Builders of model cars and trucks need a low-cost standard-size servo to move steering or throttle from a radio receiver. It must drop into existing bays, accept the output arms already on the market, and come with an arm of its own.

The work is short moves with long light holding, in dust and damp air but not under water. Versions are told apart by a metallic colour on the body, and a new colour must not need a new mould.

The buyer makes small moulded and electromechanical components. Its finest gear-cutting tool is module 0.3. Its everyday moulding scatters by 0.1 mm, and precision tools that hold 0.02 mm cost more, so they must be used sparingly.

| Need | Target or limit |
|---|---|
| Volume | 100,000 a year |
| Factory cost | 4 euros |
| Short-time torque, 4.8 V | 0.31 N m (3 kg cm class) |
| Push-rod pull at 18 mm | 1.7 kg short-time, 0.5 kg held |
| Speed unloaded, 4.8 V | 353 deg/s |
| Travel | 180 deg for 0.6 to 2.4 ms pulses at 50 Hz; never beyond 110 deg from centre |
| Supply | 4.8 to 6 V; 3.5 W at stall on 4.8 V |
| Bay | 40 x 20 mm opening; fixings at 47 x 9.6 mm with 4 mm rubber bushes |
| Height | 30 mm below the mounting face, 20 mm above |
| Mass, complete | 45 g |
| Free play at the arm | 2 deg |
| Output | 25-tooth spline, 5.9 mm; rod ends 1.2 mm |
| Lead | at least 200 mm; three-way plug, 2.54 mm pitch, 0.64 mm pins; survives a 20 N tug |
| Air | up to 50 °C, damp |

# The design

**1. The load that sizes the parts is stall on 6 V**

A 1.7 kg pull at 18 mm is 16.7 N × 18 mm = 0.30 N m, so it agrees with the 0.31 N m target. That target applies at 4.8 V. The receiver may supply 6 V, and stall torque rises with voltage. I therefore design the load path for 0.40 N m, or 22 N at the outer hole.

**2. Torque and speed leave a narrow window for the ratio**

The motor is a bought brushed can, 15.5 mm across and 17 mm long. At 4.8 V it gives 2.05 mN m at stall, or 1.94 behind the lead and bridge. A brushless motor and its controller would not fit a 4 euro servo.

- With 92% efficiency in each of four stages, torque needs a ratio of at least 0.31 / (0.00194 × 0.92⁴) = 223.
- I estimate 13,600 rpm with the gears' drag. Speed then allows 13,600 / 58.8 = 231 at most.

| Stage | Teeth | Module | Centres |
|---|---|---|---|
| Motor to first gear | 9:47 | 0.3 | 8.4 mm |
| First to second | 10:46 | 0.3 | 8.4 mm |
| Second to third | 9:28 | 0.45 | 8.4 mm |
| Third to output | 10:31 | 0.5 | 10.4 mm |

These multiply to 232, a hair over the speed limit. Stall torque on 4.8 V is 1.94 × 232 × 0.92⁴ = 322 N mm.

Three equal stages would need at least 5.9:1 each. At module 0.5, a ten-tooth pinion would then drive a last wheel of 59 teeth and 29.5 mm pitch diameter. The case has room for 16.8 mm.

**3. The train folds back over the motor**

The bay leaves a body 38.5 x 19 mm. Four stages in a row would put 35.6 mm between the first and last axes, before adding the wheels' radii. I fold the train onto two pins. The first and third gears turn independently on the middle pin. The second turns on a far pin directly above the motor's shaft. Motor and output axes are then 18.8 mm apart.

The far pin cannot pass through the pinion below it. A small tower on the deck bridges the pinion and holds the pin, and the second gear is hollow to cover the tower.

The motor stands upright under the deck, so every axis is parallel. Lying down, it would need a right-angle gear stage.

**4. Plastic gears, with the last mesh setting the limit**

The four gears hold about 1.9 cm³. In brass they would weigh about 16 g instead of under 3 g, and the servo would pass 45 g. Moulding also serves the cost aim. Nylon and acetal alternate, so no plastic gear drives another of its own kind. Only the motor's pinion is brass, because it must grip a 1.5 mm shaft with 0.33 mm of metal under its teeth.

The last mesh carries 400 N mm / 7.75 mm = 52 N. Its face is therefore 4.6 mm wide, against 1.2 mm at the motor. I estimate 43 to 50 MPa at the tooth roots of the last two stages at stall on 6 V. Damp nylon yields at about 45 MPa at room temperature and at less in 50 °C air, so the third gear needs wider teeth or a stronger plastic, then a test with repeated stalls. The output wheel is 16.4 mm over its tips. One more tooth would add 0.5 mm and touch the wall.

The last mesh also bends the middle pin. As a point load, 57 N along the line of action gives 159 N mm, or about 480 MPa in a 1.5 mm pin, and the third gear's other mesh adds to it. Both pins are bought hardened needle rollers.

**5. The output shaft runs in plastic**

Its lower end turns on a tubular boss of the deck, and its upper journal turns in a moulded nylon bush. At stall on 6 V, with the rod in the innermost hole at 7.3 mm, rod and teeth together put up to 115 N on the bush. Over 6 x 1.95 mm that is 9.8 MPa, and only briefly. Ball bearings would cost more than this light duty justifies.

The potentiometer sits under the deck on the output axis, and its shaft passes through the boss into a slot in the gear. Driving it through a gear would put backlash into the measurement. Crush ribs grip its flats without play.

A lug on the gear meets two shoulders in the cover at 98 deg each way. That is 8 deg beyond the commanded travel, and the 210 deg potentiometer covers the whole 196 deg.

**6. Three shells, four long screws and a separate colour**

A tub and lid would still need a gear plate between them. I make that plate the deck of a middle case, with a gear cover above and a bottom cover below. Four 2 x 28 mm screws enter from below and form their threads in the gear cover. All three shells are moulded in 30% glass-filled nylon, and lips locate the joints.

The mounting tabs belong to the gear cover, which also carries the output bush and the stops.

The colour is a 0.2 mm anodised aluminium sleeve round the middle case. A solid metal middle would need machining for every bore and pocket. The sleeve is stamped and wrapped from strip, and a new colour changes only the anodising. It is 0.2 mm shorter than its gap, so the screws clamp plastic to plastic.

**7. Precision only where teeth and shafts meet**

Scatter of 0.1 mm would use up the backlash, which is 0.03 to 0.06 mm in each mesh. Gears, bush, their seats and the horn's splined socket therefore get precision tooling held to 0.02 mm. Elsewhere, lips and pockets have enough play for everyday moulding. The gears' pin gates sit in wells 0.3 mm deep, so their pips cannot rub.

**8. Board and lead**

One 1 mm board lies under the motor, whose tags solder straight into it. A servo chip compares the pulse with the potentiometer and drives a transistor bridge. Stall current on 6 V is about 0.92 A; the transistors are rated at 4 A.

That current puts 0.92² × 6.2 Ω = 5.2 W into the winding. Left on, it would overheat the motor, and a jammed linkage could end in burns or fire. I therefore specify a servo chip that cuts the current back when the motor pushes without moving. The model has no such limit yet. The delay must leave time for the 1.7 kg pull, and the level must still hold 0.5 kg, which takes about 0.2 A.

A rubber grommet, squeezed 0.2 mm on each side of its neck, grips the lead. Two ribs of the middle case stand on the board with pegs in its edge notches, which limits how far a tug can move the board against the motor's joints. The lead is about 250 mm long.

**Putting it together**

1. Push the sleeve onto the middle case from below, with glue.
2. Press the pinion on the motor, then push the motor onto its two pegs.
3. Fit the potentiometer and its screw, then the board, to which it and the lead are already wired. Solder the motor's tags and seat the grommet.
4. Trim centre and travel, then place the bottom cover.
5. Lower the first gear 0.35 mm off its axis to clear the tower, slide it into mesh, and set both pins.
6. Add the second gear, the output gear at neutral, then the third gear, whose wheel overlaps the output teeth. Grease them.
7. Fit the bush and gear cover, and drive the four screws.
8. Add the label, horn and horn screw.

For service, the horn comes off first. The four screws then free both covers, and the gears lift out from above. Changing the motor means unsoldering it.

**Verdicts against the brief**

- Volume: not shown; moulding, stamping and bought parts suit 100,000 a year, but mould cavities, cycle and assembly times must be worked out.
- Cost: open until parts, tools and assembly are priced against 4 euros. Plastic gears, a plain bush and a brushed motor serve it.
- Torque: to be tested; 0.32 N m on 4.8 V by calculation, a thin margin that rests on the assumed 92% a stage. The third gear must be strengthened first.
- Rod pull: 1.7 kg to be tested with the torque; at the 18.5 mm hole it needs 0.309 N m. Holding 0.5 kg takes about 0.2 A, or 0.25 W in the winding; heating to be tested.
- Speed: to be tested; 352 deg/s from the estimated motor speed, 1 deg/s short of the target. The motor's order must call for 13,650 rpm with the gears' drag.
- Travel: limit met, with stops at 98 deg against 110. The 180 deg for 0.6 to 2.4 ms depends on chip and trimming, and is to be tested.
- Supply: motor and plug suit 4.8 to 6 V. At stall, 0.73 A × 4.8 V = 3.5 W, right at the limit, so the motor's order must cap its stall current and a measurement confirm it.
- Bay: met. The body is 38.7 x 19.2 mm over the sleeve. The grommet stands 20.25 mm from the centre and the lead bends away beyond it, so that end goes through the opening first, at a tilt. The 4.3 mm holes stand at 47 x 9.6 mm.
- Height: met, 26.7 mm below and 17.2 mm above, including the horn screw.
- Mass: met, 39 g.
- Free play: to be tested; estimated at 1.7 deg.
- Output: met; standard spline and 1.3 mm rod holes.
- Lead: length and plug met; the 20 N tug is to be tested.
- Dust and warm, damp air: to be tested, because grit can reach the greased teeth and nylon swells into the backlash.

The chip's current limit is to be tested before release. If it acts too late or leaves too much current, a jammed linkage could still end in burns or fire. Its delay and level need heating tests on 6 V at 50 °C, and the chip may cost more than one without the limit.

Some weak spots stay open. There is no clutch to spare the teeth from a blow; I must ask the buyer whether the linkage will have a sprung link. Nothing holds the arm once pulses stop; the buyer must also say whether the receiver sends a safe position when the signal is lost. The joints are unsealed, so dust and splashes can get in; if the dust and damp tests fail, the shaft and case joints need seals.

design.py (build123d, millimetres) builds the pieces and their assembly, and ends with product, the parts list, where each made piece names the folder of its shop programs. Its other words: bodies: what moves as one, the first standing still; joins: how the copies of a body hold; joints: a tree, each at 0 in the pose drawn; stops: copies that meet at the end of a range; couples: gears, screws, belts and cables; cables: drawn only; order: each copy with the way it comes from, and how far; show: about six seconds of the product at work; yearly: how many are made in a year; spec: the ratings, loads, sizes and flows of such a product; drives: what moves each axis; tools: tool points with their payload. Part 1 of 2:

FILE: design.py
"""Standard-size analogue RC servo, 3 kg cm class: brushed motor, four spur stages, potentiometer, four-arm horn."""
from collections import namedtuple
from math import acos, atan2, cos, degrees, hypot, pi, radians, sin, tan

from build123d import *


# ---- Case. x runs from the output end to the motor end; heights of the gear train count from the deck.
CASE_L, CASE_W, CASE_R = 38.5, 19, 1
BOTTOM_H, SLEEVE_H, BAND_H = 4.4, 16, 2.4
MIDDLE_H = SLEEVE_H + BAND_H
DECK_Z = BOTTOM_H + MIDDLE_H
WALL, DRAFT = 1.1, 0.5
SLOPE = tan(radians(DRAFT))
FIT, LEAD_IN, ROOT_R = 0.05, 0.3, 0.3  # play beside a seat's lands, its chamfer, and inside corners
PLAY, END_PLAY = 0.16, 0.25  # across and along lips and pockets
SCREW_X, SCREW_Y = 16.9, 7.15  # case screws
SCREW_D, SCREW_L, SCREW_HEAD_D, SCREW_HEAD_H, SCREW_PITCH = 2, 28, 3.4, 1.3, 0.7
SCREW_CLEAR_D, SCREW_PILOT_D, SCREW_SEAT_Z = 2.2, 1.7, 2.8
CORNERS = [(i * SCREW_X, j * SCREW_Y) for i in (-1, 1) for j in (-1, 1)]

# ---- Gear train, 232:1. Gears, bush and their seats are precision mouldings, held to 0.02 on bores, journals and centres
OUTPUT_CENTRES, PIN_CENTRES = 10.4, 8.4
# Teeth of pinion and wheel, and the pressure angle; the pinion's shift, addendum and thinning, and the backlash, are in modules.
# The rest of the backlash comes off the wheel, which grows most in damp and heat
Stage = namedtuple("Stage", "module pinion wheel angle shift addendum thinning backlash centres")
STAGE_1 = Stage(0.3, 9, 47, 20, 0.3, 1, 0.075, 0.2, PIN_CENTRES)
STAGE_2 = Stage(0.3, 10, 46, 20, 0.35, 0.95, 0.05, 0.1, PIN_CENTRES)  # tooth roots at stall on 6 V: 35 MPa in the nylon pinion, 39 in the acetal wheel
STAGE_3 = Stage(0.45, 9, 28, 25, 0.25, 0.9, 0.03, 0.14, PIN_CENTRES)  # 50 MPa in the acetal pinion, 43 in the nylon wheel
STAGE_4 = Stage(0.5, 10, 31, 25, 0.4, 0.9, 0.03, 0.1, OUTPUT_CENTRES)  # 45 MPa in the nylon pinion, 49 in the acetal wheel
OUTPUT_X = -9.6
MIDDLE_X = OUTPUT_X + OUTPUT_CENTRES
MOTOR_X = MIDDLE_X + PIN_CENTRES  # the far pin stands over the motor's shaft
PIN_D, MIDDLE_PIN_L, FAR_PIN_L, PIN_TOP = 1.5, 13.8, 9.8, 12.8  # needle rollers to DIN 5402
PIN_END_PLAY, PIN_LEAD_IN, PIN_BOSS_D = 0.2, 0.2, 3.6
GEAR_BORE_D, GEAR_END_PLAY, JOURNAL_PLAY, SHAFT_END_PLAY = 1.53, 0.15, 0.06, 0.1  # running fits, greased; the journals keep 0.02 for warmth and damp
GATE_WELL_D, GATE_WELL_H = 1.5, 0.3  # a well round each pin gate keeps its pip below the face
FIRST_GATE_R, SECOND_GATE_R, THIRD_GATE_R, OUTPUT_GATE_R = 3.2, 5.1, 2.2, 3.3
PINION_Z, PINION_H, PINION_BORE_D = 0.1, 1.8, 1.48  # reamed, 0.02 tight on the motor's ground shaft
FIRST_Z, FIRST_FACE, FIRST_H = 0.3, 1.2, 3.5
SECOND_Z, SECOND_FACE, DRUM_D, DRUM_BORE_D, DRUM_H = 1.8, 1.7, 9.4, 7.5, 5.5
THIRD_Z, THIRD_FACE, THIRD_RECESS = FIRST_Z + FIRST_H, 2.6, (3.2, 4.5, 0.9)  # recess: radii and depth
TRAIN_TOP = 11.3
OUTPUT_Z, OUTPUT_FACE, OUTPUT_RIM_D, OUTPUT_WEB = THIRD_Z, 4.6, 11.4, 1.8
OUTPUT_HUB_D, OUTPUT_HUB_Z, SHAFT_D, JOURNAL_D = 7.8, 2, 7, 6
LUG_W, LUG_R, LUG_TOP = 3, 6.6, 10.7
TRAVEL, OVERRUN = 90, 8  # the controller's angle each way, and how far beyond it the stops stand
SLOT_RIB_R, SLOT_RIB_PITCH, SLOT_SQUEEZE = 0.3, 1.7, 0.05  # four crush ribs grip the potentiometer's flats
SPLINE_TEETH, SPLINE_D, SPLINE_ROOT_D, SPLINE_H, SPLINE_TOP = 25, 5.9, 5.4, 3.2, 18  # the usual 25-tooth servo spline
BUSH_D, BUSH_BORE_D, BUSH_H, BUSH_TOP = 8.2, JOURNAL_D + JOURNAL_PLAY, 2.1, 13.7

# ---- Gear cover
SHOULDER_Z, SHOULDER_X0, SHOULDER_X1, NEAR_END_Z, FAR_END_Z, EDGE_R = 12.5, -16.3, 2.8, 10.8, 9.9, 0.4
TAB_Z, TAB_T, TAB_SPAN, TAB_W, TAB_R, TAB_EDGE_R = 3.9, 2.3, 53.4, 17, 0.6, 0.2
MOUNT_L, MOUNT_W, MOUNT_D = 47, 9.6, 4.3  # holes for the standard servo bay
TAB_RIB_L, TAB_RIB_H, TAB_RIB_W, TAB_BLEND_R = 3.6, 1.2, 1, 0.6
PLATE_X0, PLATE_X1, PLATE_W, PLATE_Z, PLATE_NOTCH_D = -17.7, 0.1, 16, 13.2, 5.6
BOSS_D, BOSS_TOP_D, BOSS_Z, BOSS_HOLE_D = 12, 10.4, 14.6, 6.4
PAD_X, PAD_L, PAD_W = 1.7, 5.2, 4
HUMP_X0, HUMP_X1, HUMP_FOOT_X, HUMP_W, HUMP_FOOT_W, HUMP_Z = 1.4, 16.4, 18.4, 16, 17, 13
HUMP_RIM, HUMP_DIP, HUMP_DIP_L = 0.6, 0.4, 1.5
PANEL_X0, PANEL_X1, PANEL_W, PANEL_Z, PANEL_RIM = 5.7, 16.2, 15.2, 13.9, 0.5
LABEL_T, LABEL_R = 0.2, 0.3
PANEL_X, PANEL_L = (PANEL_X0 + PANEL_X1) / 2, PANEL_X1 - PANEL_X0
LABEL_L, LABEL_W = PANEL_L - 2 * PANEL_RIM - 0.3, PANEL_W - 2 * PANEL_RIM - 0.3
SEAM = 0.15  # edge break at the cover's rim
CEILING_Z, COVER_POST_R, STOP_T, STOP_Y, STOP_Z = 11.6, 1.9, 2.2, 4.4, 8.8
GEAR_ROOM_D = 16.8  # round the output gear's teeth

# ---- Middle case and sleeve
SLEEVE_PROUD, SLEEVE_R = 0.1, 1.1
SLEEVE_T, SLEEVE_GAP, SLEEVE_SHORT = 0.2, 0.2, 0.2  # strip, butt seam and end play
SLEEVE_L, SLEEVE_W = CASE_L + 2 * SLEEVE_PROUD, CASE_W + 2 * SLEEVE_PROUD
DECK_T, MIDDLE_POST_R = 1.8, 2
LIP_T, LIP_H, LIP_CHAMFER = 0.8, 0.8, 0.25
DECK_BOSS_D, DECK_BOSS_BORE_D, DECK_BOSS_H, RIB_T = 5.4, 3.5, 4.8, 1
TOWER_D, TOWER_H, TOWER_ROOF, TOWER_CUT, TOWER_FLAT = 7, 3.2, 1, 1.1, 1.4  # bridge over the pinion
TOWER_TOP = SECOND_Z + DRUM_H - WALL
SADDLE_H, SADDLE_X, POT_RIB_L, POT_RIB_H = 8, -4.8, 8, 2.5
MOTOR_PEG_D, MOTOR_PEG_H = 1.3, 0.8  # enter the holes in the motor's face
KEY_RIBS = [(-12.6, -1), (-7.5, 1)]  # x and side of the two ribs that key the board and hold it down
KEY_T, KEY_Y, KEY_PEG_Y, KEY_PEG_H, KEY_PLAY = 1.2, 5.9, 7.1, 0.9, 0.1

# ---- Bottom cover
RELIEF_H, RELIEF_PAST, RELIEF_R, FOOT_R = 1.5, 1.35, 0.5, 0.4  # corner reliefs: height, reach past the screw, radii
BOTTOM_WALL, BOTTOM_POST_R = 1.7, 2.6
LEDGE_Y, LEDGE_T = 6.7, 0.8  # the board's ledges under the motor
MOTOR_RELIEF_L, MOTOR_PAD_D, MOTOR_PAD_BORE_D = 5, 3.6, 2  # the side walls give way beside the motor's can, and a ring backs its dome
LIP_START_X, LIP_LEAD_IN = -11.7, 0.2  # no lip at the grommet's end

# ---- Horn
HORN_ANGLE, HORN_Z, HORN_H, ARM_T = 41, 14.9, 6, 1.9
ARM_ROOT_W, ARM_TIP_W, ARM_TIP_R, CROTCH_R, ARM_HOLE_D = 7.2, 3.7, 1.7, 2, 1.3
SHORT_ARM, LONG_ARM = (20.3, 4, 9.1, 3), (20.8, 5, 7.3, 2.8)  # length, holes, first hole, pitch
HUB_D, COLLAR_D, COLLAR_H, HORN_RECESS_D, HORN_RECESS_H = 8.3, 8.7, 1.2, 6.1, 2
HUB_FLUTES, HUB_FLUTE_H = 48, 0.08
HORN_SCREW_D, HORN_SCREW_L, HORN_SCREW_HEAD_D, HORN_SCREW_HEAD_H = 2.6, 10, 4.9, 2.16
HORN_CLEAR_D, HORN_PILOT_D, SPLINE_GRIP = 2.8, 2.2, 0.02  # the socket is that much tight on the spline, a thumb's push

# ---- Motor, potentiometer and board
MOTOR_D, MOTOR_L, MOTOR_SHAFT_D, MOTOR_NOSE_D, MOTOR_NOSE_H, MOTOR_DOME_D, MOTOR_DOME_H = 15.5, 17, 1.5, 4.9, 1.3, 4, 1.4
MOTOR_TAG_Y, MOTOR_TAG_W, MOTOR_TAG_T, MOTOR_TAG_L = 5.4, 1.2, 0.3, 1.7
POT_W, POT_H, POT_NOSE_D, POT_NOSE_H, POT_SHAFT_D, POT_FLATS, POT_FLATS_H, POT_TOP = 10, 5, 4.9, 1, 3.2, 2.2, 3.2, 7.7
POT_TAG_X, POT_TAG_PITCH, POT_TAG_L = -3.8, 2.5, 1.5
POT_SCREW_X, POT_SCREW_L, POT_SCREW_HEAD_D, POT_POST_D = OUTPUT_X + 6.9, 5, 5.6, 3.6
MOTOR_HOLES, MOTOR_HOLE_D, MOTOR_OHMS = 9, 1.4, 6.2
BOARD_T, BOARD_GAP = 1, 0.3
BOARD_W = CASE_W - 2 * (BOTTOM_WALL + BOARD_GAP)
BOARD_TOP = DECK_Z - DECK_T - MOTOR_L
BOARD_Z = BOARD_TOP - BOARD_T
DOME_HOLE_D, TAG_HOLE_D, WIRE_HOLE_D = 4.4, 1.6, 0.8
MOTOR_PADS = [(MOTOR_X, j * MOTOR_TAG_Y) for j in (-1, 1)]
LEAD_PADS = [(-13.2, j * 2.1) for j in (-1, 0, 1)]  # signal, plus, ground
POT_PADS = [(-5.2 + j * 2, -6) for j in (-1, 0, 1)]  # low end, wiper, reference

# ---- Lead, grommet and plug
CORE_D = 1.2
POT_WIRE_D, POT_LOOP_R, POT_LOOP_Z = 0.8, 3, 9.1
COIL_AT, COIL_R, COIL_SWEEP = (-19, 29), 11, 864
NOTCH_W, NOTCH_H, GROMMET_NECK, GROMMET_FLANGE, GROMMET_LIP = 5.8, 3, 1.25, 0.9, 0.7
GROMMET_SQUEEZE = 0.2  # on each side of the neck, 15 to 18% of the rubber: it grips the lead
NECK_W, NECK_H = NOTCH_W + 2 * GROMMET_SQUEEZE, NOTCH_H + 2 * GROMMET_SQUEEZE
SLEEVE_NOTCH_H = NOTCH_H + GROMMET_SQUEEZE - SLEEVE_SHORT
LEAD_Z = BOTTOM_H + NOTCH_H / 2
PLUG_L, PLUG_W, PLUG_H, PLUG_PITCH = 13.4, 7.8, 2.7, 2.54  # JR receiver plug for 0.64 mm square pins
PLUG_GRIP_L, PLUG_WINDOW, PLUG_LATCH_L, PLUG_CAVITY, PLUG_BEVEL = 4.7, (6, 10.1), 2.4, 1.7, 0.4
CONTACT_X0, CONTACT_X1, CONTACT_W, CONTACT_BORE = 2, 12.7, 1.6, 0.7
PLUG_AT, PLUG_ANGLE = (26.7, 13.8, 0), -3

UP = (Align.CENTER, Align.CENTER, Align.MIN)
DOWN = (Align.CENTER, Align.CENTER, Align.MAX)


def level(z):
    return Plane.XY.offset(z)


def polar(radius, angle):
    return radius * cos(radians(angle)), radius * sin(radians(angle))


def edges_at(builder, z):
    return [e for e in builder.edges() if all(abs((e @ t).Z - z) < 0.001 for t in (0, 0.5, 1))]


def round_form(*corners):
    """A body of revolution about z through (diameter, z) corners, closed on the axis."""
    with BuildPart() as form:
        with BuildSketch(Plane.XZ):
            with BuildLine():
                Polyline((0, corners[0][1]), *[(d / 2, z) for d, z in corners], (0, corners[-1][1]), close=True)
            make_face()
        revolve(axis=Axis.Z)
    return form.part


def seat(d, mouth, floor, lead_in=LEAD_IN):
    """A round hole from its chamfered mouth to its floor, to be subtracted."""
    way = 1 if floor > mouth else -1
    return round_form((d + 2 * lead_in, mouth), (d, mouth + way * lead_in), (d, floor))


def snug_seat(d, mouth, floor, lead_in=LEAD_IN, lands=4):
    """A seat that centres its part on narrow flat lands, which give if it comes tight; to be subtracted."""
    way = 1 if floor > mouth else -1
    with BuildPart() as form:
        with BuildSketch(level(mouth)):
            Circle(d / 2 + FIT)
            RegularPolygon(d / 2, lands, major_radius=False, rotation=180 / lands, mode=Mode.INTERSECT)
        extrude(amount=floor - mouth)
        add(round_form((d + 2 * lead_in, mouth), (d - 2 * FIT, mouth + way * (lead_in + FIT))))
    return form.part


def peg(d, length):
    """A chamfered peg that points down."""
    return round_form((d, 0), (d, LEAD_IN - length), (d - 2 * LEAD_IN, -length))


def room_plan(inset, post_r):
    """The case's outline set in by a wall, notched round the four screw posts."""
    with BuildSketch() as plan:
        Rectangle(CASE_L - 2 * inset, CASE_W - 2 * inset)
        add(corner_plan(post_r), mode=Mode.SUBTRACT)
        fillet([v for v in plan.vertices() if abs(v.X) > SCREW_X + 0.1 or abs(v.Y) > SCREW_Y + 0.1], ROOT_R)
    return plan.sketch


def room(inset, post_r, mouth, floor):
    """A room of that plan, drafted from its mouth to its floor."""
    lean = SLOPE * abs(floor - mouth)
    with BuildPart() as form:
        loft([level(mouth) * room_plan(inset, post_r), level(floor) * room_plan(inset + lean, post_r + lean)], ruled=True)
        fillet(edges_at(form, floor), ROOT_R - FIT)
    return form.part


def corner_plan(radius):
    """The case's four corners, each rounded about its screw."""
    with BuildSketch() as plan:
        with Locations([(x * (1 + radius / SCREW_X), y * (1 + radius / SCREW_Y)) for x, y in CORNERS]):
            RectangleRounded(4 * radius, 4 * radius, radius)
    return plan.sketch


def involute(angle):
    return tan(angle) - angle


def gear_plan(stage, teeth, shift, addendum, thinning, tooth_at):
    """Involute spur teeth with round roots; one tooth points at the given angle."""
    alpha, pitch = radians(stage.angle), stage.module * teeth / 2
    base, tip, root = pitch * cos(alpha), pitch + stage.module * (addendum + shift), pitch - stage.module * (1.25 - shift)
    foot = root + 0.25 * stage.module
    start = max(base, foot)

    def half(r):
        return degrees((pi / 2 + 2 * shift * tan(alpha) - thinning) / teeth + involute(alpha) - involute(acos(min(base / r, 1))))

    flank, step = (start, (start + tip) / 2, tip), 360 / teeth
    with BuildLine() as tooth:
        for side in (-1, 1):
            ThreePointArc(*[polar(r, side * half(r)) for r in flank])
            if start > foot:
                Line(polar(foot, side * half(start)), polar(start, side * half(start)))
        Line(polar(tip, -half(tip)), polar(tip, half(tip)))
        ThreePointArc(polar(foot, half(start)), polar(root, step / 2), polar(foot, step - half(start)))
    with BuildSketch() as plan:
        make_face([edge.rotate(Axis.Z, tooth_at + k * step) for k in range(teeth) for edge in tooth.edges()])
    return plan.sketch


def pinion_plan(stage, toward):
    return gear_plan(stage, stage.pinion, stage.shift, stage.addendum, stage.thinning, toward)


def wheel_plan(stage, toward):
    """The wheel takes the shift that the centre distance leaves over."""
    alpha, teeth = radians(stage.angle), stage.pinion + stage.wheel
    working = acos(stage.module * teeth / 2 * cos(alpha) / stage.centres)
    both = teeth * (involute(working) - involute(alpha)) / (2 * tan(alpha))
    return gear_plan(stage, stage.wheel, both - stage.shift, 1, stage.backlash - stage.thinning, toward + 180 / stage.wheel)


def gate_wells(radius, face, way):
    """Three wells in a ring, sunk from the face at that height; to be subtracted."""
    with BuildPart() as wells:
        with PolarLocations(radius, 3):
            add(round_form((GATE_WELL_D, face), (GATE_WELL_D - GATE_WELL_H, face + way * GATE_WELL_H)))
    return wells.part


def spline_plan(play, tooth_at):
    step = 360 / SPLINE_TEETH
    tooth = ((SPLINE_ROOT_D, -0.4), (SPLINE_D, -0.1), (SPLINE_D, 0.1), (SPLINE_ROOT_D, 0.4))
    with BuildSketch() as plan:
        Polygon(*[polar((d + play) / 2, tooth_at + (k + part) * step) for k in range(SPLINE_TEETH) for d, part in tooth], align=None)
    return plan.sketch


def side_view(*corners):
    """An outline seen from the front, through (x, z) corners."""
    with BuildSketch(Plane.XZ) as view:
        with BuildLine():
            Polyline(*corners, close=True)
        make_face()
    return view.sketch


def make_gear_cover():
    end = CASE_L / 2
    with BuildPart() as cover:
        # Walls. The ends draw downward under the tabs, everything else upward.
        with BuildSketch():
            RectangleRounded(CASE_L - 2 * SLOPE * TAB_Z, CASE_W, CASE_R)
        with BuildSketch(level(TAB_Z)) as waist:
            RectangleRounded(CASE_L, CASE_W - 2 * SLOPE * TAB_Z, CASE_R)
        loft(ruled=True)
        extrude(waist.sketch, SHOULDER_Z - TAB_Z, taper=DRAFT)
        for x0, x1, z in ((SHOULDER_X0, -end, NEAR_END_Z), (SHOULDER_X1, end, FAR_END_Z)):
            extrude(side_view((x0, SHOULDER_Z), (x1, z), (x1, SHOULDER_Z)), CASE_W, both=True, mode=Mode.SUBTRACT)
        fillet([e for e in cover.edges() if e.bounding_box().min.Z > TAB_Z + 1 and e.bounding_box().size.Y < CASE_W - CASE_R], EDGE_R)
        chamfer(cover.edges().group_by(Axis.Z)[0], SEAM)

        # Raised plate with the output boss
        with BuildSketch(level(NEAR_END_Z)):
            with Locations(((PLATE_X0 + PLATE_X1) / 2, 0)):
                RectangleRounded(PLATE_X1 - PLATE_X0, PLATE_W, EDGE_R)
            with Locations((MIDDLE_X, 0)):
                Circle(PLATE_NOTCH_D / 2, mode=Mode.SUBTRACT)
        extrude(amount=PLATE_Z - NEAR_END_Z, taper=DRAFT)
        with Locations((OUTPUT_X, 0, PLATE_Z)):
            Cone(BOSS_D / 2, BOSS_TOP_D / 2, BOSS_Z - PLATE_Z, align=UP)
        fillet(cover.edges().group_by(Axis.Z)[-1], EDGE_R)

        # Hump over the far gears, with the label's panel and the pad over the middle pin
        with BuildSketch(level(FAR_END_Z)):
            with Locations(((HUMP_X0 + HUMP_FOOT_X) / 2, 0)):
                RectangleRounded(HUMP_FOOT_X - HUMP_X0, HUMP_FOOT_W, LABEL_R)
        with BuildSketch(level(HUMP_Z)):
            with Locations(((HUMP_X0 + HUMP_X1) / 2, 0)):
                RectangleRounded(HUMP_X1 - HUMP_X0, HUMP_W, LABEL_R)
        loft(ruled=True)
        dip = HUMP_X0 + HUMP_RIM
        extrude(side_view((dip, HUMP_Z), (dip, HUMP_Z - HUMP_DIP), (dip + HUMP_DIP_L, HUMP_Z)), HUMP_W / 2 - HUMP_RIM, both=True, mode=Mode.SUBTRACT)
        with BuildSketch(level(SHOULDER_Z)):
            with Locations((PANEL_X, 0)):
                RectangleRounded(PANEL_L, PANEL_W, LABEL_R)
            with Locations((PAD_X, 0)):
                SlotOverall(PAD_L, PAD_W)
        extrude(amount=PANEL_Z - SHOULDER_Z, taper=DRAFT)
        chamfer(edges_at(cover, PANEL_Z), SEAM)
        with BuildSketch(level(PANEL_Z)):
            with Locations((PANEL_X, 0)):
                RectangleRounded(PANEL_L - 2 * PANEL_RIM, PANEL_W - 2 * PANEL_RIM, LABEL_R)
        extrude(amount=-LABEL_T, mode=Mode.SUBTRACT)

        # Mounting tabs, each with a rib between its holes
        with BuildSketch(level(TAB_Z)):
            RectangleRounded(TAB_SPAN, TAB_W, TAB_R)
        extrude(amount=TAB_T, taper=DRAFT)
        top = TAB_Z + TAB_T
        fillet([e for e in edges_at(cover, top) if abs(e.center().X) > end + 1], TAB_EDGE_R)
        toe = end - SLOPE * TAB_T - FIT + TAB_BLEND_R
        with BuildSketch(Plane.XZ):
            with Locations((0, top)):
                Rectangle(2 * toe, TAB_BLEND_R, align=(Align.CENTER, Align.MIN))
            with Locations([(side * toe, top + TAB_BLEND_R) for side in (-1, 1)]):
                Circle(TAB_BLEND_R, mode=Mode.SUBTRACT)
        extrude(amount=TAB_W / 2 - TAB_EDGE_R - FIT, both=True)
        extrude(side_view((-end - TAB_RIB_L, top), (-end + 0.2, top + TAB_RIB_H), (end - 0.2, top + TAB_RIB_H), (end + TAB_RIB_L, top)), TAB_RIB_W / 2, both=True)
        with Locations((0, 0, top)), GridLocations(MOUNT_L, MOUNT_W, 2, 2):
            Cylinder(MOUNT_D / 2, TAB_T, align=DOWN, mode=Mode.SUBTRACT)

        # Room for the gears
        with BuildPart(mode=Mode.SUBTRACT):
            add(room(WALL, COVER_POST_R, 0, CEILING_Z))
            for x0, x1, z in ((SHOULDER_X0 + 0.6, -end, NEAR_END_Z), (SHOULDER_X1 - 1, end, FAR_END_Z)):
                extrude(side_view((x0, CEILING_Z), (x1, z - WALL - 0.1), (x1, CEILING_Z)), CASE_W, both=True, mode=Mode.SUBTRACT)
            eaves = FAR_END_Z - WALL - 0.2
            with BuildSketch(level(eaves)):
                with Locations((HUMP_X0, 0)):
                    Rectangle(SCREW_X - COVER_POST_R - HUMP_X0 - 0.2, HUMP_W - 2 * WALL, align=(Align.MIN, Align.CENTER))
            extrude(amount=CEILING_Z - eaves, taper=DRAFT)
            gable = side_view((MOTOR_X, eaves), (HUMP_FOOT_X - 0.6, eaves), (HUMP_X1 - 0.4, CEILING_Z), (MOTOR_X, CEILING_Z))
            extrude(gable, SCREW_Y - COVER_POST_R - 0.2, both=True)
            with BuildSketch(level(CEILING_Z)):
                with Locations((PANEL_X - 0.2, 0)):
                    RectangleRounded(PANEL_L - 2 * WALL - 0.4, PANEL_W - 2 * WALL, EDGE_R)
            extrude(amount=PANEL_Z - LABEL_T - WALL - CEILING_Z, taper=DRAFT)
            with Locations((OUTPUT_X, 0)):
                add(round_form((GEAR_ROOM_D + 2 * SLOPE * STOP_Z, 0), (GEAR_ROOM_D, STOP_Z)))

        # Pin bosses, the bush's seat, the two stops and the screws' pilot holes
        boss_z = TRAIN_TOP + GEAR_END_PLAY
        with Locations((MIDDLE_X, 0), (MOTOR_X, 0)):
            add(round_form((PIN_BOSS_D, boss_z), (PIN_BOSS_D + 0.1, HUMP_Z - HUMP_DIP)))
            add(snug_seat(PIN_D, boss_z, PIN_TOP + PIN_END_PLAY, PIN_LEAD_IN), mode=Mode.SUBTRACT)
        with BuildSketch(level(CEILING_Z)):
            with Locations([Pos(OUTPUT_X, 0) * Rot(Z=-j * OVERRUN) * Pos((LUG_W + STOP_T) / 2, j * (STOP_Y + CASE_W / 2)) for j in (-1, 1)]):
                Rectangle(STOP_T, CASE_W)
            Rectangle(CASE_L, CASE_W - WALL, mode=Mode.INTERSECT)
        extrude(amount=STOP_Z - CEILING_Z, taper=DRAFT)
        with Locations((OUTPUT_X, 0)):
            add(snug_seat(BUSH_D, CEILING_Z, BUSH_TOP, lands=8), mode=Mode.SUBTRACT)
            add(round_form((BOSS_HOLE_D, BUSH_TOP), (BOSS_HOLE_D, BOSS_Z)), mode=Mode.SUBTRACT)
        for x, y in CORNERS:
            depth = NEAR_END_Z if x < 0 else FAR_END_Z - 0.8
            with Locations((x, y)):
                add(round_form((SCREW_CLEAR_D, 0), (SCREW_PILOT_D, 0.5), (SCREW_PILOT_D - 2 * SLOPE * depth, depth)), mode=Mode.SUBTRACT)
    return cover.part


def make_middle_case():
    inset = SLEEVE_T - SLEEVE_PROUD + 0.02
    with BuildPart() as case:
        # Band, and the body that carries the sleeve
        with BuildSketch():
            RectangleRounded(CASE_L, CASE_W, CASE_R)
        extrude(amount=-BAND_H, taper=DRAFT)
        with BuildSketch(level(-BAND_H)):
            RectangleRounded(CASE_L - 2 * inset, CASE_W - 2 * inset, CASE_R)
        extrude(amount=-SLEEVE_H, taper=DRAFT)

        # Room under the deck, and the grommet's notch
        add(room(WALL, MIDDLE_POST_R, -MIDDLE_H, -DECK_T), mode=Mode.SUBTRACT)
        with BuildSketch(level(-MIDDLE_H)):
            with Locations((-CASE_L / 2, 0)):
                Rectangle(4 * WALL, NOTCH_W)
        extrude(amount=NOTCH_H, taper=DRAFT, mode=Mode.SUBTRACT)

        # Motor pocket: a saddle across the case and a rib on each of three walls
        with BuildSketch(level(-DECK_T)):
            with Locations((MOTOR_X, 0)):
                Circle(MOTOR_D / 2 + WALL)
            split(bisect_by=Plane.YZ.offset(MOTOR_X + SADDLE_X), keep=Keep.BOTTOM)
            with Locations((MOTOR_X + SADDLE_X - WALL / 2, 0), (MOTOR_X, 0)):
                Rectangle(WALL, CASE_W - 2 * WALL)
            with Locations((CASE_L / 2 - 2 * WALL, 0)):
                Rectangle(2 * WALL, WALL)
        extrude(amount=-SADDLE_H, taper=DRAFT)
        with Locations((MOTOR_X, 0, -DECK_T)):
            pocket = MOTOR_D + PLAY
            add(round_form((pocket, 0), (pocket + 2 * SLOPE * SADDLE_H, LEAD_IN - SADDLE_H), (pocket + 0.5, -SADDLE_H)), mode=Mode.SUBTRACT)

        # Pegs that clock the motor
        with Locations((MOTOR_X, 0, -DECK_T)), GridLocations(0, MOTOR_HOLES, 1, 2):
            add(peg(MOTOR_PEG_D, MOTOR_PEG_H))

        # Ribs that stand on the board, each with a peg in a notch of its edge
        foot = BOARD_TOP - DECK_Z
        for reach, bottom in ((CASE_W / 2 - WALL / 2, -MIDDLE_H + END_PLAY), (KEY_PEG_Y + KEY_T / 2, foot)):
            with BuildSketch(level(bottom)):
                with Locations([(x, side * (KEY_Y + reach) / 2) for x, side in KEY_RIBS]):
                    Rectangle(KEY_T, reach - KEY_Y)
            extrude(amount=-DECK_T - bottom, taper=-DRAFT)
        with Locations([(x, side * KEY_PEG_Y, foot) for x, side in KEY_RIBS]):
            add(peg(KEY_T - FIT, KEY_PEG_H))

        # Ribs that clock the potentiometer, and the post for its screw
        with BuildSketch(level(-DECK_T)):
            with Locations((OUTPUT_X, 0)), GridLocations(0, POT_W + RIB_T + PLAY, 1, 2):
                Rectangle(POT_RIB_L, RIB_T)
        extrude(amount=-POT_RIB_H, taper=DRAFT)
        post_end = END_PLAY - DECK_T - POT_H  # short, so that the screw's head bears on the potentiometer
        with Locations((POT_SCREW_X, 0)):
            add(round_form((POT_POST_D, -DECK_T), (POT_POST_D - 2 * SLOPE * POT_H, post_end)))
            add(seat(SCREW_PILOT_D, post_end, -DECK_T + 0.8, 0.2), mode=Mode.SUBTRACT)

        # On the deck: the lip for the gear cover, the output boss with its ribs, the middle pin's boss
        extrude(room_plan(WALL + PLAY / 2, COVER_POST_R + PLAY / 2) - room_plan(WALL + PLAY / 2 + LIP_T, COVER_POST_R + PLAY / 2 + LIP_T), LIP_H)
        chamfer(case.faces().sort_by(Axis.Z)[-1].outer_wire().edges(), LIP_CHAMFER)
        with Locations((OUTPUT_X, 0)):
            Box(RIB_T, CASE_W - 2 * (WALL + LIP_T), LIP_H, align=UP)
            add(round_form((DECK_BOSS_D + 2 * ROOT_R, 0), (DECK_BOSS_D + 0.04, ROOT_R), (DECK_BOSS_D, OUTPUT_HUB_Z),
                           (DECK_BOSS_D, DECK_BOSS_H - LEAD_IN), (DECK_BOSS_D - 2 * LEAD_IN, DECK_BOSS_H)))
            add(round_form((DECK_BOSS_BORE_D + 0.1, -DECK_T), (DECK_BOSS_BORE_D, DECK_BOSS_H)), mode=Mode.SUBTRACT)
            add(snug_seat(POT_NOSE_D, -DECK_T, POT_NOSE_H - DECK_T + PLAY), mode=Mode.SUBTRACT)
        with Locations((MIDDLE_X, 0)):
            Cylinder(PIN_BOSS_D / 2, FIRST_Z, align=UP)
            add(snug_seat(PIN_D, FIRST_Z, PIN_TOP - MIDDLE_PIN_L, PIN_LEAD_IN), mode=Mode.SUBTRACT)

        # Tower over the pinion, open toward the first gear; it carries the far pin
        for d, cut, z0, z1 in ((TOWER_D, TOWER_CUT, 0, TOWER_H), (PIN_BOSS_D + 0.2, TOWER_FLAT, TOWER_H - TOWER_ROOF, TOWER_TOP)):
            with BuildSketch(level(z0)):
                with Locations((MOTOR_X, 0)):
                    Circle(d / 2)
                split(bisect_by=Plane.YZ.offset(MOTOR_X - cut))
            extrude(amount=z1 - z0, taper=DRAFT)
        with Locations((MOTOR_X, 0)):
            add(tower_room(), mode=Mode.SUBTRACT)
            add(snug_seat(PIN_D, TOWER_TOP, PIN_TOP - FAR_PIN_L, PIN_LEAD_IN), mode=Mode.SUBTRACT)

        # Screw holes, drawn from both ends
        with Locations(CORNERS):
            mouth = SCREW_CLEAR_D + SLOPE * MIDDLE_H
            add(round_form((mouth, 0), (SCREW_CLEAR_D, -MIDDLE_H / 2), (mouth, -MIDDLE_H)), mode=Mode.SUBTRACT)
    return case.part


def tower_room():
    """The seat of the motor's nose, and the pinion's room above it."""
    nose = MOTOR_NOSE_H + END_PLAY - DECK_T
    with BuildPart() as form:
        add(snug_seat(MOTOR_NOSE_D, -DECK_T, nose))
        add(round_form((MOTOR_NOSE_D - 0.1, nose), (MOTOR_NOSE_D - 0.2, TOWER_H - TOWER_ROOF)))
    return form.part


def make_bottom_cover():
    counterbore = SCREW_HEAD_D + 0.2
    with BuildPart() as cover:
        with BuildSketch(level(BOTTOM_H)):
            RectangleRounded(CASE_L, CASE_W, CASE_R)
        extrude(amount=-BOTTOM_H, taper=2 * DRAFT)
        with BuildSketch():
            add(corner_plan(RELIEF_PAST))
            with Locations(CORNERS):
                Circle(counterbore / 2 + FIT)
        extrude(amount=RELIEF_H, mode=Mode.SUBTRACT)
        upright = cover.edges().filter_by_position(Axis.Z, FOOT_R, RELIEF_H - FOOT_R)
        fillet([e for e in upright if abs(e.center().X) > SCREW_X + 1 or abs(e.center().Y) > SCREW_Y + 1], RELIEF_R)
        fillet(cover.edges().group_by(Axis.Z)[0], FOOT_R)

        # Lips and tray. Turned end for end, a lip strikes a key rib of the middle case and the cover stands open
        with BuildSketch(level(BOTTOM_H)):
            add(room_plan(WALL + PLAY / 2, BOTTOM_POST_R))
            split(bisect_by=Plane.YZ.offset(LIP_START_X))
        extrude(amount=LIP_H)
        chamfer(cover.edges().group_by(Axis.Z)[-1], LIP_LEAD_IN)
        with BuildPart(mode=Mode.SUBTRACT):
            with BuildSketch(level(BOTTOM_H)) as tray:
                Rectangle(CASE_L - 2 * BOTTOM_WALL, CASE_W - 2 * BOTTOM_WALL)
            extrude(amount=LIP_H)
            extrude(Pos(Z=LIP_H - LIP_LEAD_IN) * tray.sketch, LIP_LEAD_IN, taper=-30)
            with Locations([(x, side * CASE_W / 2, BOTTOM_H) for x, side in KEY_RIBS]):
                Box(KEY_T + 2 * BOARD_GAP, 2 * BOTTOM_WALL, LIP_H, align=UP)
        add(room(BOTTOM_WALL, BOTTOM_POST_R, BOTTOM_H, WALL), mode=Mode.SUBTRACT)

        # Ledges under the key ribs and under the motor, the ring behind the motor's dome, and seats for the screws' heads
        for x, side, y in [(*rib, KEY_Y) for rib in KEY_RIBS] + [(MOTOR_X + MOTOR_RELIEF_L / 2, j, LEDGE_Y) for j in (-1, 1)]:
            with Locations((x, side * (y + CASE_W / 2 - WALL) / 2, WALL)):
                Box(LEDGE_T, CASE_W / 2 - WALL - y, BOARD_Z - WALL, align=UP)
        with Locations((MOTOR_X, 0, BOARD_TOP - BOARD_GAP)):
            Box(MOTOR_RELIEF_L, CASE_W - 2 * WALL, BOTTOM_H, align=UP, mode=Mode.SUBTRACT)
        with BuildSketch(level(WALL)):
            with Locations((MOTOR_X, 0)):
                Circle(MOTOR_PAD_D / 2)
                Circle(MOTOR_PAD_BORE_D / 2, mode=Mode.SUBTRACT)
        extrude(amount=BOARD_TOP - MOTOR_DOME_H - WALL)
        with Locations(CORNERS):
            add(round_form((counterbore, RELIEF_H), (counterbore, SCREW_SEAT_Z), (SCREW_CLEAR_D, SCREW_SEAT_Z), (SCREW_CLEAR_D, BOTTOM_H)), mode=Mode.SUBTRACT)
    return cover.part


def make_sleeve():
    with BuildPart() as sleeve:
        with BuildSketch():
            RectangleRounded(SLEEVE_L, SLEEVE_W, SLEEVE_R)
            RectangleRounded(SLEEVE_L - 2 * SLEEVE_T, SLEEVE_W - 2 * SLEEVE_T, SLEEVE_R - SLEEVE_T, mode=Mode.SUBTRACT)
        extrude(amount=SLEEVE_H - SLEEVE_SHORT)  # short, so that the screws clamp the case alone
        with Locations((-SLEEVE_L / 2, 0)):  # butt seam and the grommet's notch
            Box(2, SLEEVE_GAP, SLEEVE_H, align=UP, mode=Mode.SUBTRACT)
            Box(2, NECK_W, SLEEVE_NOTCH_H, align=UP, mode=Mode.SUBTRACT)
    return sleeve.part


def make_label():
    with BuildPart() as label:
        with BuildSketch():
            RectangleRounded(LABEL_L, LABEL_W, LABEL_R)
        extrude(amount=LABEL_T)
    return label.part


def make_horn():
    under = HORN_H - ARM_T
    with BuildPart() as horn:
        with BuildSketch(level(under)) as arms:
            for (length, *_), turn in ((SHORT_ARM, 0), (LONG_ARM, 90)):
                edge = [(length, ARM_TIP_W / 2), (0, ARM_ROOT_W / 2), (-length, ARM_TIP_W / 2)]
                Polygon(*edge, *[(-x, -y) for x, y in edge], align=None, rotation=turn)
            fillet([v for v in arms.vertices() if Vector(v.X, v.Y).length > ARM_ROOT_W], ARM_TIP_R)
            fillet([v for v in arms.vertices() if Vector(v.X, v.Y).length < ARM_ROOT_W], CROTCH_R)
        extrude(amount=ARM_T, taper=DRAFT)
        fillet(horn.edges().group_by(Axis.Z)[-1], 0.15)
        add(round_form((HUB_D - 2 * LEAD_IN, 0), (HUB_D, LEAD_IN), (HUB_D + 0.1, under - COLLAR_H), (COLLAR_D, under - COLLAR_H), (COLLAR_D, under)))
        fillet([e for e in edges_at(horn, under) if e.is_closed], ROOT_R)
        with BuildSketch():
            with PolarLocations(HUB_D / 2 + HUB_FLUTE_H, HUB_FLUTES):
                Circle(2 * HUB_FLUTE_H)
        extrude(amount=under - COLLAR_H, mode=Mode.SUBTRACT)
        for (_, holes, first, pitch), turn in ((SHORT_ARM, 0), (LONG_ARM, 90)):
            with Locations([polar(first + k * pitch, turn + half) for k in range(holes) for half in (0, 180)]):
                Cylinder(ARM_HOLE_D / 2, HORN_H, align=UP, mode=Mode.SUBTRACT)
        add(round_form((HORN_RECESS_D, HORN_H), (HORN_RECESS_D, HORN_H - HORN_RECESS_H), (HORN_CLEAR_D, HORN_H - HORN_RECESS_H), (HORN_CLEAR_D, 0)), mode=Mode.SUBTRACT)
        extrude(spline_plan(-SPLINE_GRIP, 0), SPLINE_TOP - HORN_Z, mode=Mode.SUBTRACT)
        add(round_form((SPLINE_D + 0.4, 0), (SPLINE_ROOT_D - 0.2, 0.55)), mode=Mode.SUBTRACT)
    return horn.part


def make_pinion():
    with BuildPart() as pinion:
        extrude(pinion_plan(STAGE_1, 180), PINION_H)
        Cylinder(PINION_BORE_D / 2, PINION_H, align=UP, mode=Mode.SUBTRACT)
    return pinion.part


def pin_bore(z0, z1):
    """A gear's running bore, chamfered where the pin enters from below."""
    return seat(GEAR_BORE_D, z0, z1, PIN_LEAD_IN)


def make_first_gear():
    with BuildPart() as gear:
        extrude(wheel_plan(STAGE_1, 0), FIRST_FACE)
        extrude(level(FIRST_FACE) * pinion_plan(STAGE_2, 0), FIRST_H - FIRST_FACE)
        add(pin_bore(0, FIRST_H), mode=Mode.SUBTRACT)
        add(gate_wells(FIRST_GATE_R, 0, 1), mode=Mode.SUBTRACT)
    return gear.part


def make_second_gear():
    height, hollow = TRAIN_TOP - SECOND_Z, TOWER_TOP - SECOND_Z
    with BuildPart() as gear:
        extrude(wheel_plan(STAGE_2, 180), SECOND_FACE)
        add(round_form((DRUM_D + 0.1, SECOND_FACE), (DRUM_D, DRUM_H - LEAD_IN), (DRUM_D - 2 * LEAD_IN, DRUM_H)))  # the drum covers the deck's tower
        extrude(level(DRUM_H) * pinion_plan(STAGE_3, 180), height - DRUM_H)
        add(round_form((DRUM_BORE_D + 0.1, 0), (DRUM_BORE_D, hollow - LEAD_IN), (DRUM_BORE_D - 2 * LEAD_IN, hollow)), mode=Mode.SUBTRACT)
        add(pin_bore(hollow, height), mode=Mode.SUBTRACT)
        add(gate_wells(SECOND_GATE_R, 0, 1), mode=Mode.SUBTRACT)
    return gear.part


def make_third_gear():
    height = TRAIN_TOP - THIRD_Z
    inner, outer, depth = THIRD_RECESS
    with BuildPart() as gear:
        extrude(pinion_plan(STAGE_4, 180), height - THIRD_FACE)
        extrude(level(height - THIRD_FACE) * wheel_plan(STAGE_3, 0), THIRD_FACE)
        with BuildSketch(level(height)):
            Circle(outer)
            Circle(inner, mode=Mode.SUBTRACT)
        extrude(amount=-depth, mode=Mode.SUBTRACT)
        fillet(edges_at(gear, height - depth), ROOT_R)
        add(pin_bore(0, height), mode=Mode.SUBTRACT)
        add(gate_wells(THIRD_GATE_R, height, -1), mode=Mode.SUBTRACT)
    return gear.part


def make_output_gear():
    """z = 0 is the underside of the teeth."""
    hub, thrust, shoulder, top = OUTPUT_HUB_Z - OUTPUT_Z, DECK_BOSS_H - OUTPUT_Z, BUSH_TOP - BUSH_H - SHAFT_END_PLAY - OUTPUT_Z, SPLINE_TOP - OUTPUT_Z
    recess, neck = (OUTPUT_FACE - OUTPUT_WEB) / 2, top - SPLINE_H
    with BuildPart() as gear:
        extrude(wheel_plan(STAGE_4, 0), OUTPUT_FACE)
        with Locations((0, 0, 0), (0, 0, OUTPUT_FACE - recess)):
            Cylinder(OUTPUT_RIM_D / 2, recess, align=UP, mode=Mode.SUBTRACT)
        add(round_form((OUTPUT_HUB_D - 0.1, hub), (OUTPUT_HUB_D, recess)))
        add(round_form((SHAFT_D, recess), (SHAFT_D - 0.15, shoulder), (JOURNAL_D, shoulder), (JOURNAL_D, neck)))
        fillet(edges_at(gear, recess) + edges_at(gear, OUTPUT_FACE - recess), ROOT_R)
        with BuildPart():
            extrude(level(neck) * spline_plan(0, HORN_ANGLE), SPLINE_H)
            add(round_form((JOURNAL_D, neck), (JOURNAL_D, top - 0.45), (JOURNAL_D - 0.9, top)), mode=Mode.INTERSECT)
        # Stop lug, pointing away from the third gear at neutral
        with BuildSketch(level(OUTPUT_FACE - recess)):
            with Locations((-JOURNAL_D / 2, 0)):
                Rectangle(LUG_R - JOURNAL_D / 2, LUG_W, align=(Align.MAX, Align.CENTER))
        extrude(amount=LUG_TOP - OUTPUT_Z - OUTPUT_FACE + recess, taper=DRAFT)
        # Bore for the deck's boss, slot for the potentiometer's flats, pilot for the horn's screw
        add(seat(DECK_BOSS_D + JOURNAL_PLAY, hub, thrust), mode=Mode.SUBTRACT)
        add(gate_wells(OUTPUT_GATE_R, hub, 1), mode=Mode.SUBTRACT)
        with BuildSketch(level(thrust)):
            add(flats_plan(PLAY))
            with GridLocations(POT_FLATS + 2 * (SLOT_RIB_R - SLOT_SQUEEZE), SLOT_RIB_PITCH, 2, 2):
                Circle(SLOT_RIB_R, mode=Mode.SUBTRACT)
        extrude(amount=POT_TOP - DECK_BOSS_H + END_PLAY, mode=Mode.SUBTRACT)
        add(round_form((HORN_PILOT_D + 2 * LEAD_IN, top), (HORN_PILOT_D, top - LEAD_IN), (HORN_PILOT_D - 2 * SLOPE * (top - thrust), thrust)), mode=Mode.SUBTRACT)
    return gear.part


def flats_plan(play):
    with BuildSketch() as plan:
        Circle((POT_SHAFT_D + play) / 2)
        Rectangle(POT_FLATS + play, 2 * POT_SHAFT_D, mode=Mode.INTERSECT)
    return plan.sketch


def make_output_bush():
    with BuildPart() as bush:
        Cylinder(BUSH_D / 2, BUSH_H, align=UP)
        chamfer(bush.edges().group_by(Axis.Z)[-1], LEAD_IN)
        add(seat(BUSH_BORE_D, 0, BUSH_H, 0.15), mode=Mode.SUBTRACT)
    return bush.part


def make_grommet():
    """Free shape, larger than its notch. The lead runs along x; x = 0 is the sleeve's outer face."""
    with BuildPart() as grommet:
        with BuildSketch(Plane.YZ):
            Rectangle(NECK_W, NECK_H)
        extrude(amount=GROMMET_NECK)
        with BuildSketch(Plane.YZ):
            RectangleRounded(NOTCH_W + 2 * GROMMET_LIP, NOTCH_H + 2 * GROMMET_LIP, GROMMET_LIP)
        extrude(amount=-GROMMET_FLANGE)
        with BuildSketch(Plane.YZ.offset(GROMMET_NECK)):
            with Locations((0, -NECK_H / 2)):
                Rectangle(NOTCH_W + 2 * GROMMET_LIP, (NECK_H + NOTCH_H) / 2 + GROMMET_LIP, align=(Align.CENTER, Align.MIN))
        extrude(amount=GROMMET_FLANGE)
        extrude(Plane.YZ * lead_plan(), GROMMET_NECK + GROMMET_FLANGE, both=True, mode=Mode.SUBTRACT)
    return grommet.part


def lead_plan():
    with BuildSketch() as plan:
        SlotOverall(3 * CORE_D, CORE_D)
    return plan.sketch


def board_plan():
    with BuildSketch() as plan:
        add(room_plan(BOTTOM_WALL + BOARD_GAP, BOTTOM_POST_R + BOARD_GAP))
        with Locations((MOTOR_X, 0)):
            Circle(DOME_HOLE_D / 2, mode=Mode.SUBTRACT)
        with Locations([(x, side * BOARD_W / 2) for x, side in KEY_RIBS]):
            notch = KEY_T - FIT + KEY_PLAY
            SlotCenterToCenter(BOARD_W - 2 * KEY_PEG_Y, notch, rotation=90, mode=Mode.SUBTRACT)
    return plan.sketch


def make_board():
    with BuildPart() as board:
        extrude(board_plan(), BOARD_T)
        for pads, d in ((MOTOR_PADS, TAG_HOLE_D), (LEAD_PADS + POT_PADS, WIRE_HOLE_D)):
            with Locations(pads):
                Cylinder(d / 2, BOARD_T, align=UP, mode=Mode.SUBTRACT)
    return board.part


# ---- Bought parts


def make_motor():
    """z = 0 is the can's front face."""
    with BuildPart() as motor:
        Cylinder(MOTOR_D / 2, MOTOR_L, align=DOWN)
        fillet(motor.edges().group_by(Axis.Z)[-1], 0.6)
        chamfer(motor.edges().group_by(Axis.Z)[0], LEAD_IN)
        with GridLocations(0, MOTOR_HOLES, 1, 2):
            Cylinder(MOTOR_HOLE_D / 2, 1, align=DOWN, mode=Mode.SUBTRACT)
        add(round_form((MOTOR_NOSE_D, 0), (MOTOR_NOSE_D, MOTOR_NOSE_H - LEAD_IN), (MOTOR_NOSE_D - 2 * LEAD_IN, MOTOR_NOSE_H)))
        with Locations((0, 0, -MOTOR_L)):
            Cylinder(MOTOR_DOME_D / 2, MOTOR_DOME_H, align=DOWN)
            with GridLocations(0, 2 * MOTOR_TAG_Y, 1, 2):
                Box(MOTOR_TAG_W, MOTOR_TAG_T, MOTOR_TAG_L, align=DOWN)
        add(round_form((MOTOR_SHAFT_D + 0.04, -MOTOR_L), (MOTOR_SHAFT_D + 0.04, MOTOR_NOSE_H)), mode=Mode.SUBTRACT)
    return motor.part


def make_motor_rotor():
    tip = DECK_T + PINION_Z + PINION_H
    with BuildPart() as rotor:
        add(round_form((MOTOR_SHAFT_D, -MOTOR_L), (MOTOR_SHAFT_D, tip - 0.15), (MOTOR_SHAFT_D - 0.3, tip)))
    return rotor.part


def make_potentiometer():
    """z = 0 is the mounting face."""
    with BuildPart() as pot:
        with BuildSketch():
            RectangleRounded(POT_W, POT_W, 0.6)
        extrude(amount=-POT_H)
        chamfer(pot.edges().group_by(Axis.Z)[-1], LEAD_IN)
        Cylinder(POT_NOSE_D / 2, POT_NOSE_H, align=UP)
        with Locations((POT_TAG_X, 0, -POT_H)), GridLocations(0, POT_TAG_PITCH, 1, 3):
            Box(0.3, 1, POT_TAG_L, align=DOWN)
        add(round_form((POT_SHAFT_D + FIT, 1 - POT_H), (POT_SHAFT_D + FIT, POT_NOSE_H)), mode=Mode.SUBTRACT)
    return pot.part


def make_potentiometer_shaft():
    top = DECK_T + POT_TOP
    with BuildPart() as shaft:
        add(round_form((POT_SHAFT_D, 1 - POT_H), (POT_SHAFT_D, top - POT_FLATS_H)))
        extrude(level(top - POT_FLATS_H) * flats_plan(0), POT_FLATS_H)
        chamfer(shaft.edges().group_by(Axis.Z)[-1], LEAD_IN)
    return shaft.part


def pin(length):
    with BuildPart() as dowel:
        Cylinder(PIN_D / 2, length, align=UP)
        chamfer(dowel.edges().filter_by(GeomType.CIRCLE), 0.15)
    return dowel.part


def make_middle_pin():
    return pin(MIDDLE_PIN_L)


def make_far_pin():
    return pin(FAR_PIN_L)


def pan_screw(d, length, head_d, head_h, pointed=True):
    """A thread-forming screw with a cross recess, pointed or blunt."""
    lead = (0.8 if pointed else 0.2) * d
    with BuildPart() as screw:
        Cylinder(head_d / 2, head_h, align=UP)
        fillet(screw.edges().group_by(Axis.Z)[-1], 0.55 * head_h)
        add(round_form((d, 0), (d, lead - length), (d - lead, -length)))
        slot = side_view((-0.55 * d, head_h), (-0.15 * d, 0.3 * head_h), (0.15 * d, 0.3 * head_h), (0.55 * d, head_h))
        for turn in (0, 90):
            extrude(Rot(Z=turn) * slot, 0.11 * d, both=True, mode=Mode.SUBTRACT)
    return screw.part


def make_case_screw():
    return pan_screw(SCREW_D, SCREW_L, SCREW_HEAD_D, SCREW_HEAD_H)


def make_potentiometer_screw():
    return pan_screw(SCREW_D, POT_SCREW_L, POT_SCREW_HEAD_D, SCREW_HEAD_H, pointed=False)


def make_horn_screw():
    return pan_screw(HORN_SCREW_D, HORN_SCREW_L, HORN_SCREW_HEAD_D, HORN_SCREW_HEAD_H)


def make_plug():
    """x = 0 is the face where the lead enters."""
    window_0, window_1 = PLUG_WINDOW
    roof = (PLUG_H + PLUG_CAVITY) / 2
    ahead = (Align.MIN, Align.CENTER, Align.MIN)
    with BuildPart() as plug:
        # The nose is thinner than the grip and bevelled underneath, which keys it in the receiver
        with Locations((0, 0, PLUG_BEVEL / 2)):
            Box(PLUG_L, PLUG_W, PLUG_H - PLUG_BEVEL / 2, align=ahead)
        chamfer(plug.edges().filter_by(Axis.X).group_by(Axis.Z)[0], PLUG_BEVEL)
        Box(PLUG_GRIP_L, PLUG_W, PLUG_H, align=ahead)
        # Window with a latch over each contact
        with Locations((window_0, 0, roof - 0.15)):
            Box(window_1 - window_0, PLUG_W, PLUG_H, align=ahead, mode=Mode.SUBTRACT)
        latch_end = window_0 + PLUG_LATCH_L
        latch = side_view((window_0, roof), (latch_end, roof - FIT), (latch_end, roof + 0.1), (latch_end - 0.8, PLUG_H), (window_0, PLUG_H))
        for j in (-1, 0, 1):
            with Locations((0, j * PLUG_PITCH, PLUG_H / 2)):
                Box(CONTACT_X1, PLUG_CAVITY, PLUG_CAVITY, align=(Align.MIN, Align.CENTER, Align.CENTER), mode=Mode.SUBTRACT)
            with BuildSketch(Plane.YZ.offset(PLUG_L)):
                with Locations((j * PLUG_PITCH, PLUG_H / 2)):
                    Rectangle(PLUG_CAVITY, PLUG_CAVITY)
            extrude(amount=CONTACT_X1 - PLUG_L, taper=25, mode=Mode.SUBTRACT)
            extrude(Pos(Y=j * PLUG_PITCH) * latch, CONTACT_W / 2 - 0.1, both=True)
    return plug.part

def make_plug_contact():
    """A crimp barrel and a square socket along x, in the plug's frame."""
    socket = PLUG_WINDOW[0] + PLUG_LATCH_L + FIT
    with BuildPart() as contact:
        with BuildSketch(Plane.YZ.offset(CONTACT_X0)):
            Circle(CONTACT_W / 2 - FIT)
            Circle(CORE_D / 2, mode=Mode.SUBTRACT)
        extrude(amount=socket - CONTACT_X0)
        with BuildSketch(Plane.YZ.offset(socket)):
            Rectangle(CONTACT_W, CONTACT_W + 2 * FIT)
            Rectangle(CONTACT_BORE, CONTACT_BORE, mode=Mode.SUBTRACT)
        extrude(amount=CONTACT_X1 - socket)
    return contact.part


def on_deck(x, z):
    return Location((x, 0, DECK_Z + z))


PLUG_PLACE = Location(PLUG_AT, (0, 0, PLUG_ANGLE))

if __name__ == "__main__":
    case_screw, plug_contact = make_case_screw(), make_plug_contact()
    assembly = Compound(children=[
        on_deck(0, 0) * make_middle_case(),  # Middle case-1
        on_deck(0, 0) * make_gear_cover(),  # Gear cover-1
        Location((0, 0, 0)) * make_bottom_cover(),  # Bottom cover-1
        Location((0, 0, BOTTOM_H + SLEEVE_SHORT)) * make_sleeve(),  # Sleeve-1
        on_deck(PANEL_X, PANEL_Z - LABEL_T) * make_label(),  # Label-1
        *[Location((x, y, SCREW_SEAT_Z), (180, 0, 0)) * case_screw for x, y in CORNERS],  # Case screw
        on_deck(MOTOR_X, -DECK_T) * make_motor(),  # Motor-1
        on_deck(MOTOR_X, -DECK_T) * make_motor_rotor(),  # Motor rotor-1
        on_deck(MOTOR_X, PINION_Z) * make_pinion(),  # Pinion-1
        on_deck(MIDDLE_X, PIN_TOP - MIDDLE_PIN_L) * make_middle_pin(),  # Middle pin-1
        on_deck(MOTOR_X, PIN_TOP - FAR_PIN_L) * make_far_pin(),  # Far pin-1
        on_deck(MIDDLE_X, FIRST_Z) * make_first_gear(),  # First gear-1
        on_deck(MOTOR_X, SECOND_Z) * make_second_gear(),  # Second gear-1
        on_deck(MIDDLE_X, THIRD_Z) * make_third_gear(),  # Third gear-1
        on_deck(OUTPUT_X, OUTPUT_Z) * make_output_gear(),  # Output gear-1
        on_deck(OUTPUT_X, BUSH_TOP - BUSH_H) * make_output_bush(),  # Output bush-1
        on_deck(OUTPUT_X, HORN_Z) * Rot(Z=HORN_ANGLE) * make_horn(),  # Horn-1
        on_deck(OUTPUT_X, HORN_Z + HORN_H - HORN_RECESS_H) * make_horn_screw(),  # Horn screw-1
        on_deck(OUTPUT_X, -DECK_T) * make_potentiometer(),  # Potentiometer-1
        on_deck(OUTPUT_X, -DECK_T) * make_potentiometer_shaft(),  # Potentiometer shaft-1
        on_deck(POT_SCREW_X, -DECK_T - POT_H) * Rot(X=180) * make_potentiometer_screw(),  # Potentiometer screw-1
        Location((0, 0, BOARD_Z)) * make_board(),  # Board-1
        Location((-SLEEVE_L / 2, 0, LEAD_Z)) * make_grommet(),  # Grommet-1
        PLUG_PLACE * make_plug(),  # Plug-1
        *[PLUG_PLACE * Pos(0, j * PLUG_PITCH, PLUG_H / 2) * plug_contact for j in (-1, 0, 1)],  # Plug contact
    ])


def lead_run():
    """The ribbon's middle from the grommet to the plug: x, y, z, heading, fall and bank in degrees."""
    wall = -SLEEVE_L / 2
    run = [(wall + GROMMET_NECK + GROMMET_FLANGE, 0, LEAD_Z, 180, 0, 0), (wall - GROMMET_FLANGE / 3, 0, LEAD_Z, 180, 0, 0),
           (-24.3, 2.7, 6, 123, 12, 35), (-26.5, 10.7, 3.8, 114, 26, 30), (-29.4, 18, CORE_D / 2, 97, 0, 0)]
    for turned in range(0, COIL_SWEEP + 1, 48):
        x, y = polar(COIL_R, 180 - turned)
        run.append((COIL_AT[0] + x, COIL_AT[1] + y, CORE_D / 2 + (CORE_D + 0.2) * turned / 360, 90 - turned, 0, 0))
    return run + [(-2, 23.5, 3.9, -52, 0, 10), (7, 16.6, 3.5, -18, 3, 25), (16, 15.1, 2.8, -5, 5, 30), (20, 14.7, 2.4, -6, 9, 25)]


def lead_core(j):
    """The way of one core from its pad to its contact. j: -1 signal, 0 plus, 1 ground."""
    points = [[[*LEAD_PADS[j + 1], BOARD_TOP], [-0.6, -0.15 * j, 0.8]]]
    for x, y, z, heading, fall, bank in lead_run():
        across, drop = polar(j * CORE_D, bank)
        dx, dy = polar(across, heading - 90)
        ahead, down = polar(1, fall)
        points.append([[x + dx, y + dy, z - drop], [*polar(ahead, heading), -down]])
    for x in (0, CONTACT_X0 + 1):
        points.append([list((PLUG_PLACE * Pos(x, -j * PLUG_PITCH, PLUG_H / 2)).position), [*polar(1, PLUG_ANGLE), 0]])
    return [["case", *point] for point in points]


def pot_wire(j):
    """From a tag to its pad, 34 to 40 mm long: a pigtail that lets the board lie beside the open case. j: -1 low end, 0 wiper, 1 reference."""
    (tag_x, tag_y), (pad_x, pad_y) = (OUTPUT_X + POT_TAG_X, j * POT_TAG_PITCH), POT_PADS[j + 1]
    span, heading = hypot(pad_x - tag_x, pad_y - tag_y), degrees(atan2(pad_y - tag_y, pad_x - tag_x))
    plane = Plane((tag_x, tag_y, 0), (*polar(1, heading), 0), (*polar(1, heading - 90), 0))
    way = [(0, DECK_Z - DECK_T - POT_H - POT_TAG_L, 0, -90)]  # along, up, aside, slope
    for along, up, start, end, aside in ((POT_LOOP_R, POT_LOOP_R, 180, 225, 0), (span / 2, POT_LOOP_R, -90, 270, POT_WIRE_D), (span - POT_LOOP_R, -POT_LOOP_R, 45, 0, 0)):
        step = 45 if end > start else -45
        for angle in range(start, end + step, step):
            dx, dz = polar(POT_LOOP_R, angle)
            way.append((along + dx, POT_LOOP_Z + up + dz, aside * (angle - 90) / 360, angle + 2 * step))
    way.append((span, BOARD_TOP, 0, -90))
    return [["case", list(plane.from_local_coords(tuple(at))), [*polar(polar(1, slope)[0], heading), polar(1, slope)[1]]] for *at, slope in way]


def hinge(name, x, **more):
    return {"name": name, "type": "hinge", "on": "case", "moves": name, "at": [x, 0, DECK_Z], "axis": [0, 0, 1], **more}


def mesh(stage, follows, drive, between):
    return {"follows": follows, "drive": drive, "ratio": -stage.wheel / stage.pinion, "between": between}


def forming_thread(length):
    return [{"male": True, "d": SCREW_D, "pitch": -SCREW_PITCH, "from": [0, 0, 0], "to": [0, 0, -length]}]


def put(*copies, way=1, travel=20):
    return {"put": list(copies), "from": [0, 0, way], "travel": travel}


MOTOR = "brushed DC motor 15.5 x 17, plastic end cap, 4.8 to 6 V; at 4.8 V 15000 rpm unloaded, stall 2.05 mNm and 0.77 A"
POT = "rotary potentiometer 5k linear, 210 deg, 10 mm square"
PLUG = "JR servo plug, 3 crimp sockets at 2.54 mm, 6 V 3 A"
CASE_SCREWS = [f"Case screw-{k + 1}" for k in range(len(CORNERS))]
CONTACTS = [f"Plug contact-{k}" for k in (1, 2, 3)]
MOTOR_STALL_NMM = 2.05
RATED_NM, SPEED = 0.31, 353
STALL_NM, STALL_6V_NM = 0.32, 0.4  # on 4.8 V, 1.94 mN m behind lead and bridge x 232 x 0.92 a stage; and on 6 V
STOP_AT = TRAVEL + OVERRUN
OUTER_HOLE_R = SHORT_ARM[2] + (SHORT_ARM[1] - 1) * SHORT_ARM[3]
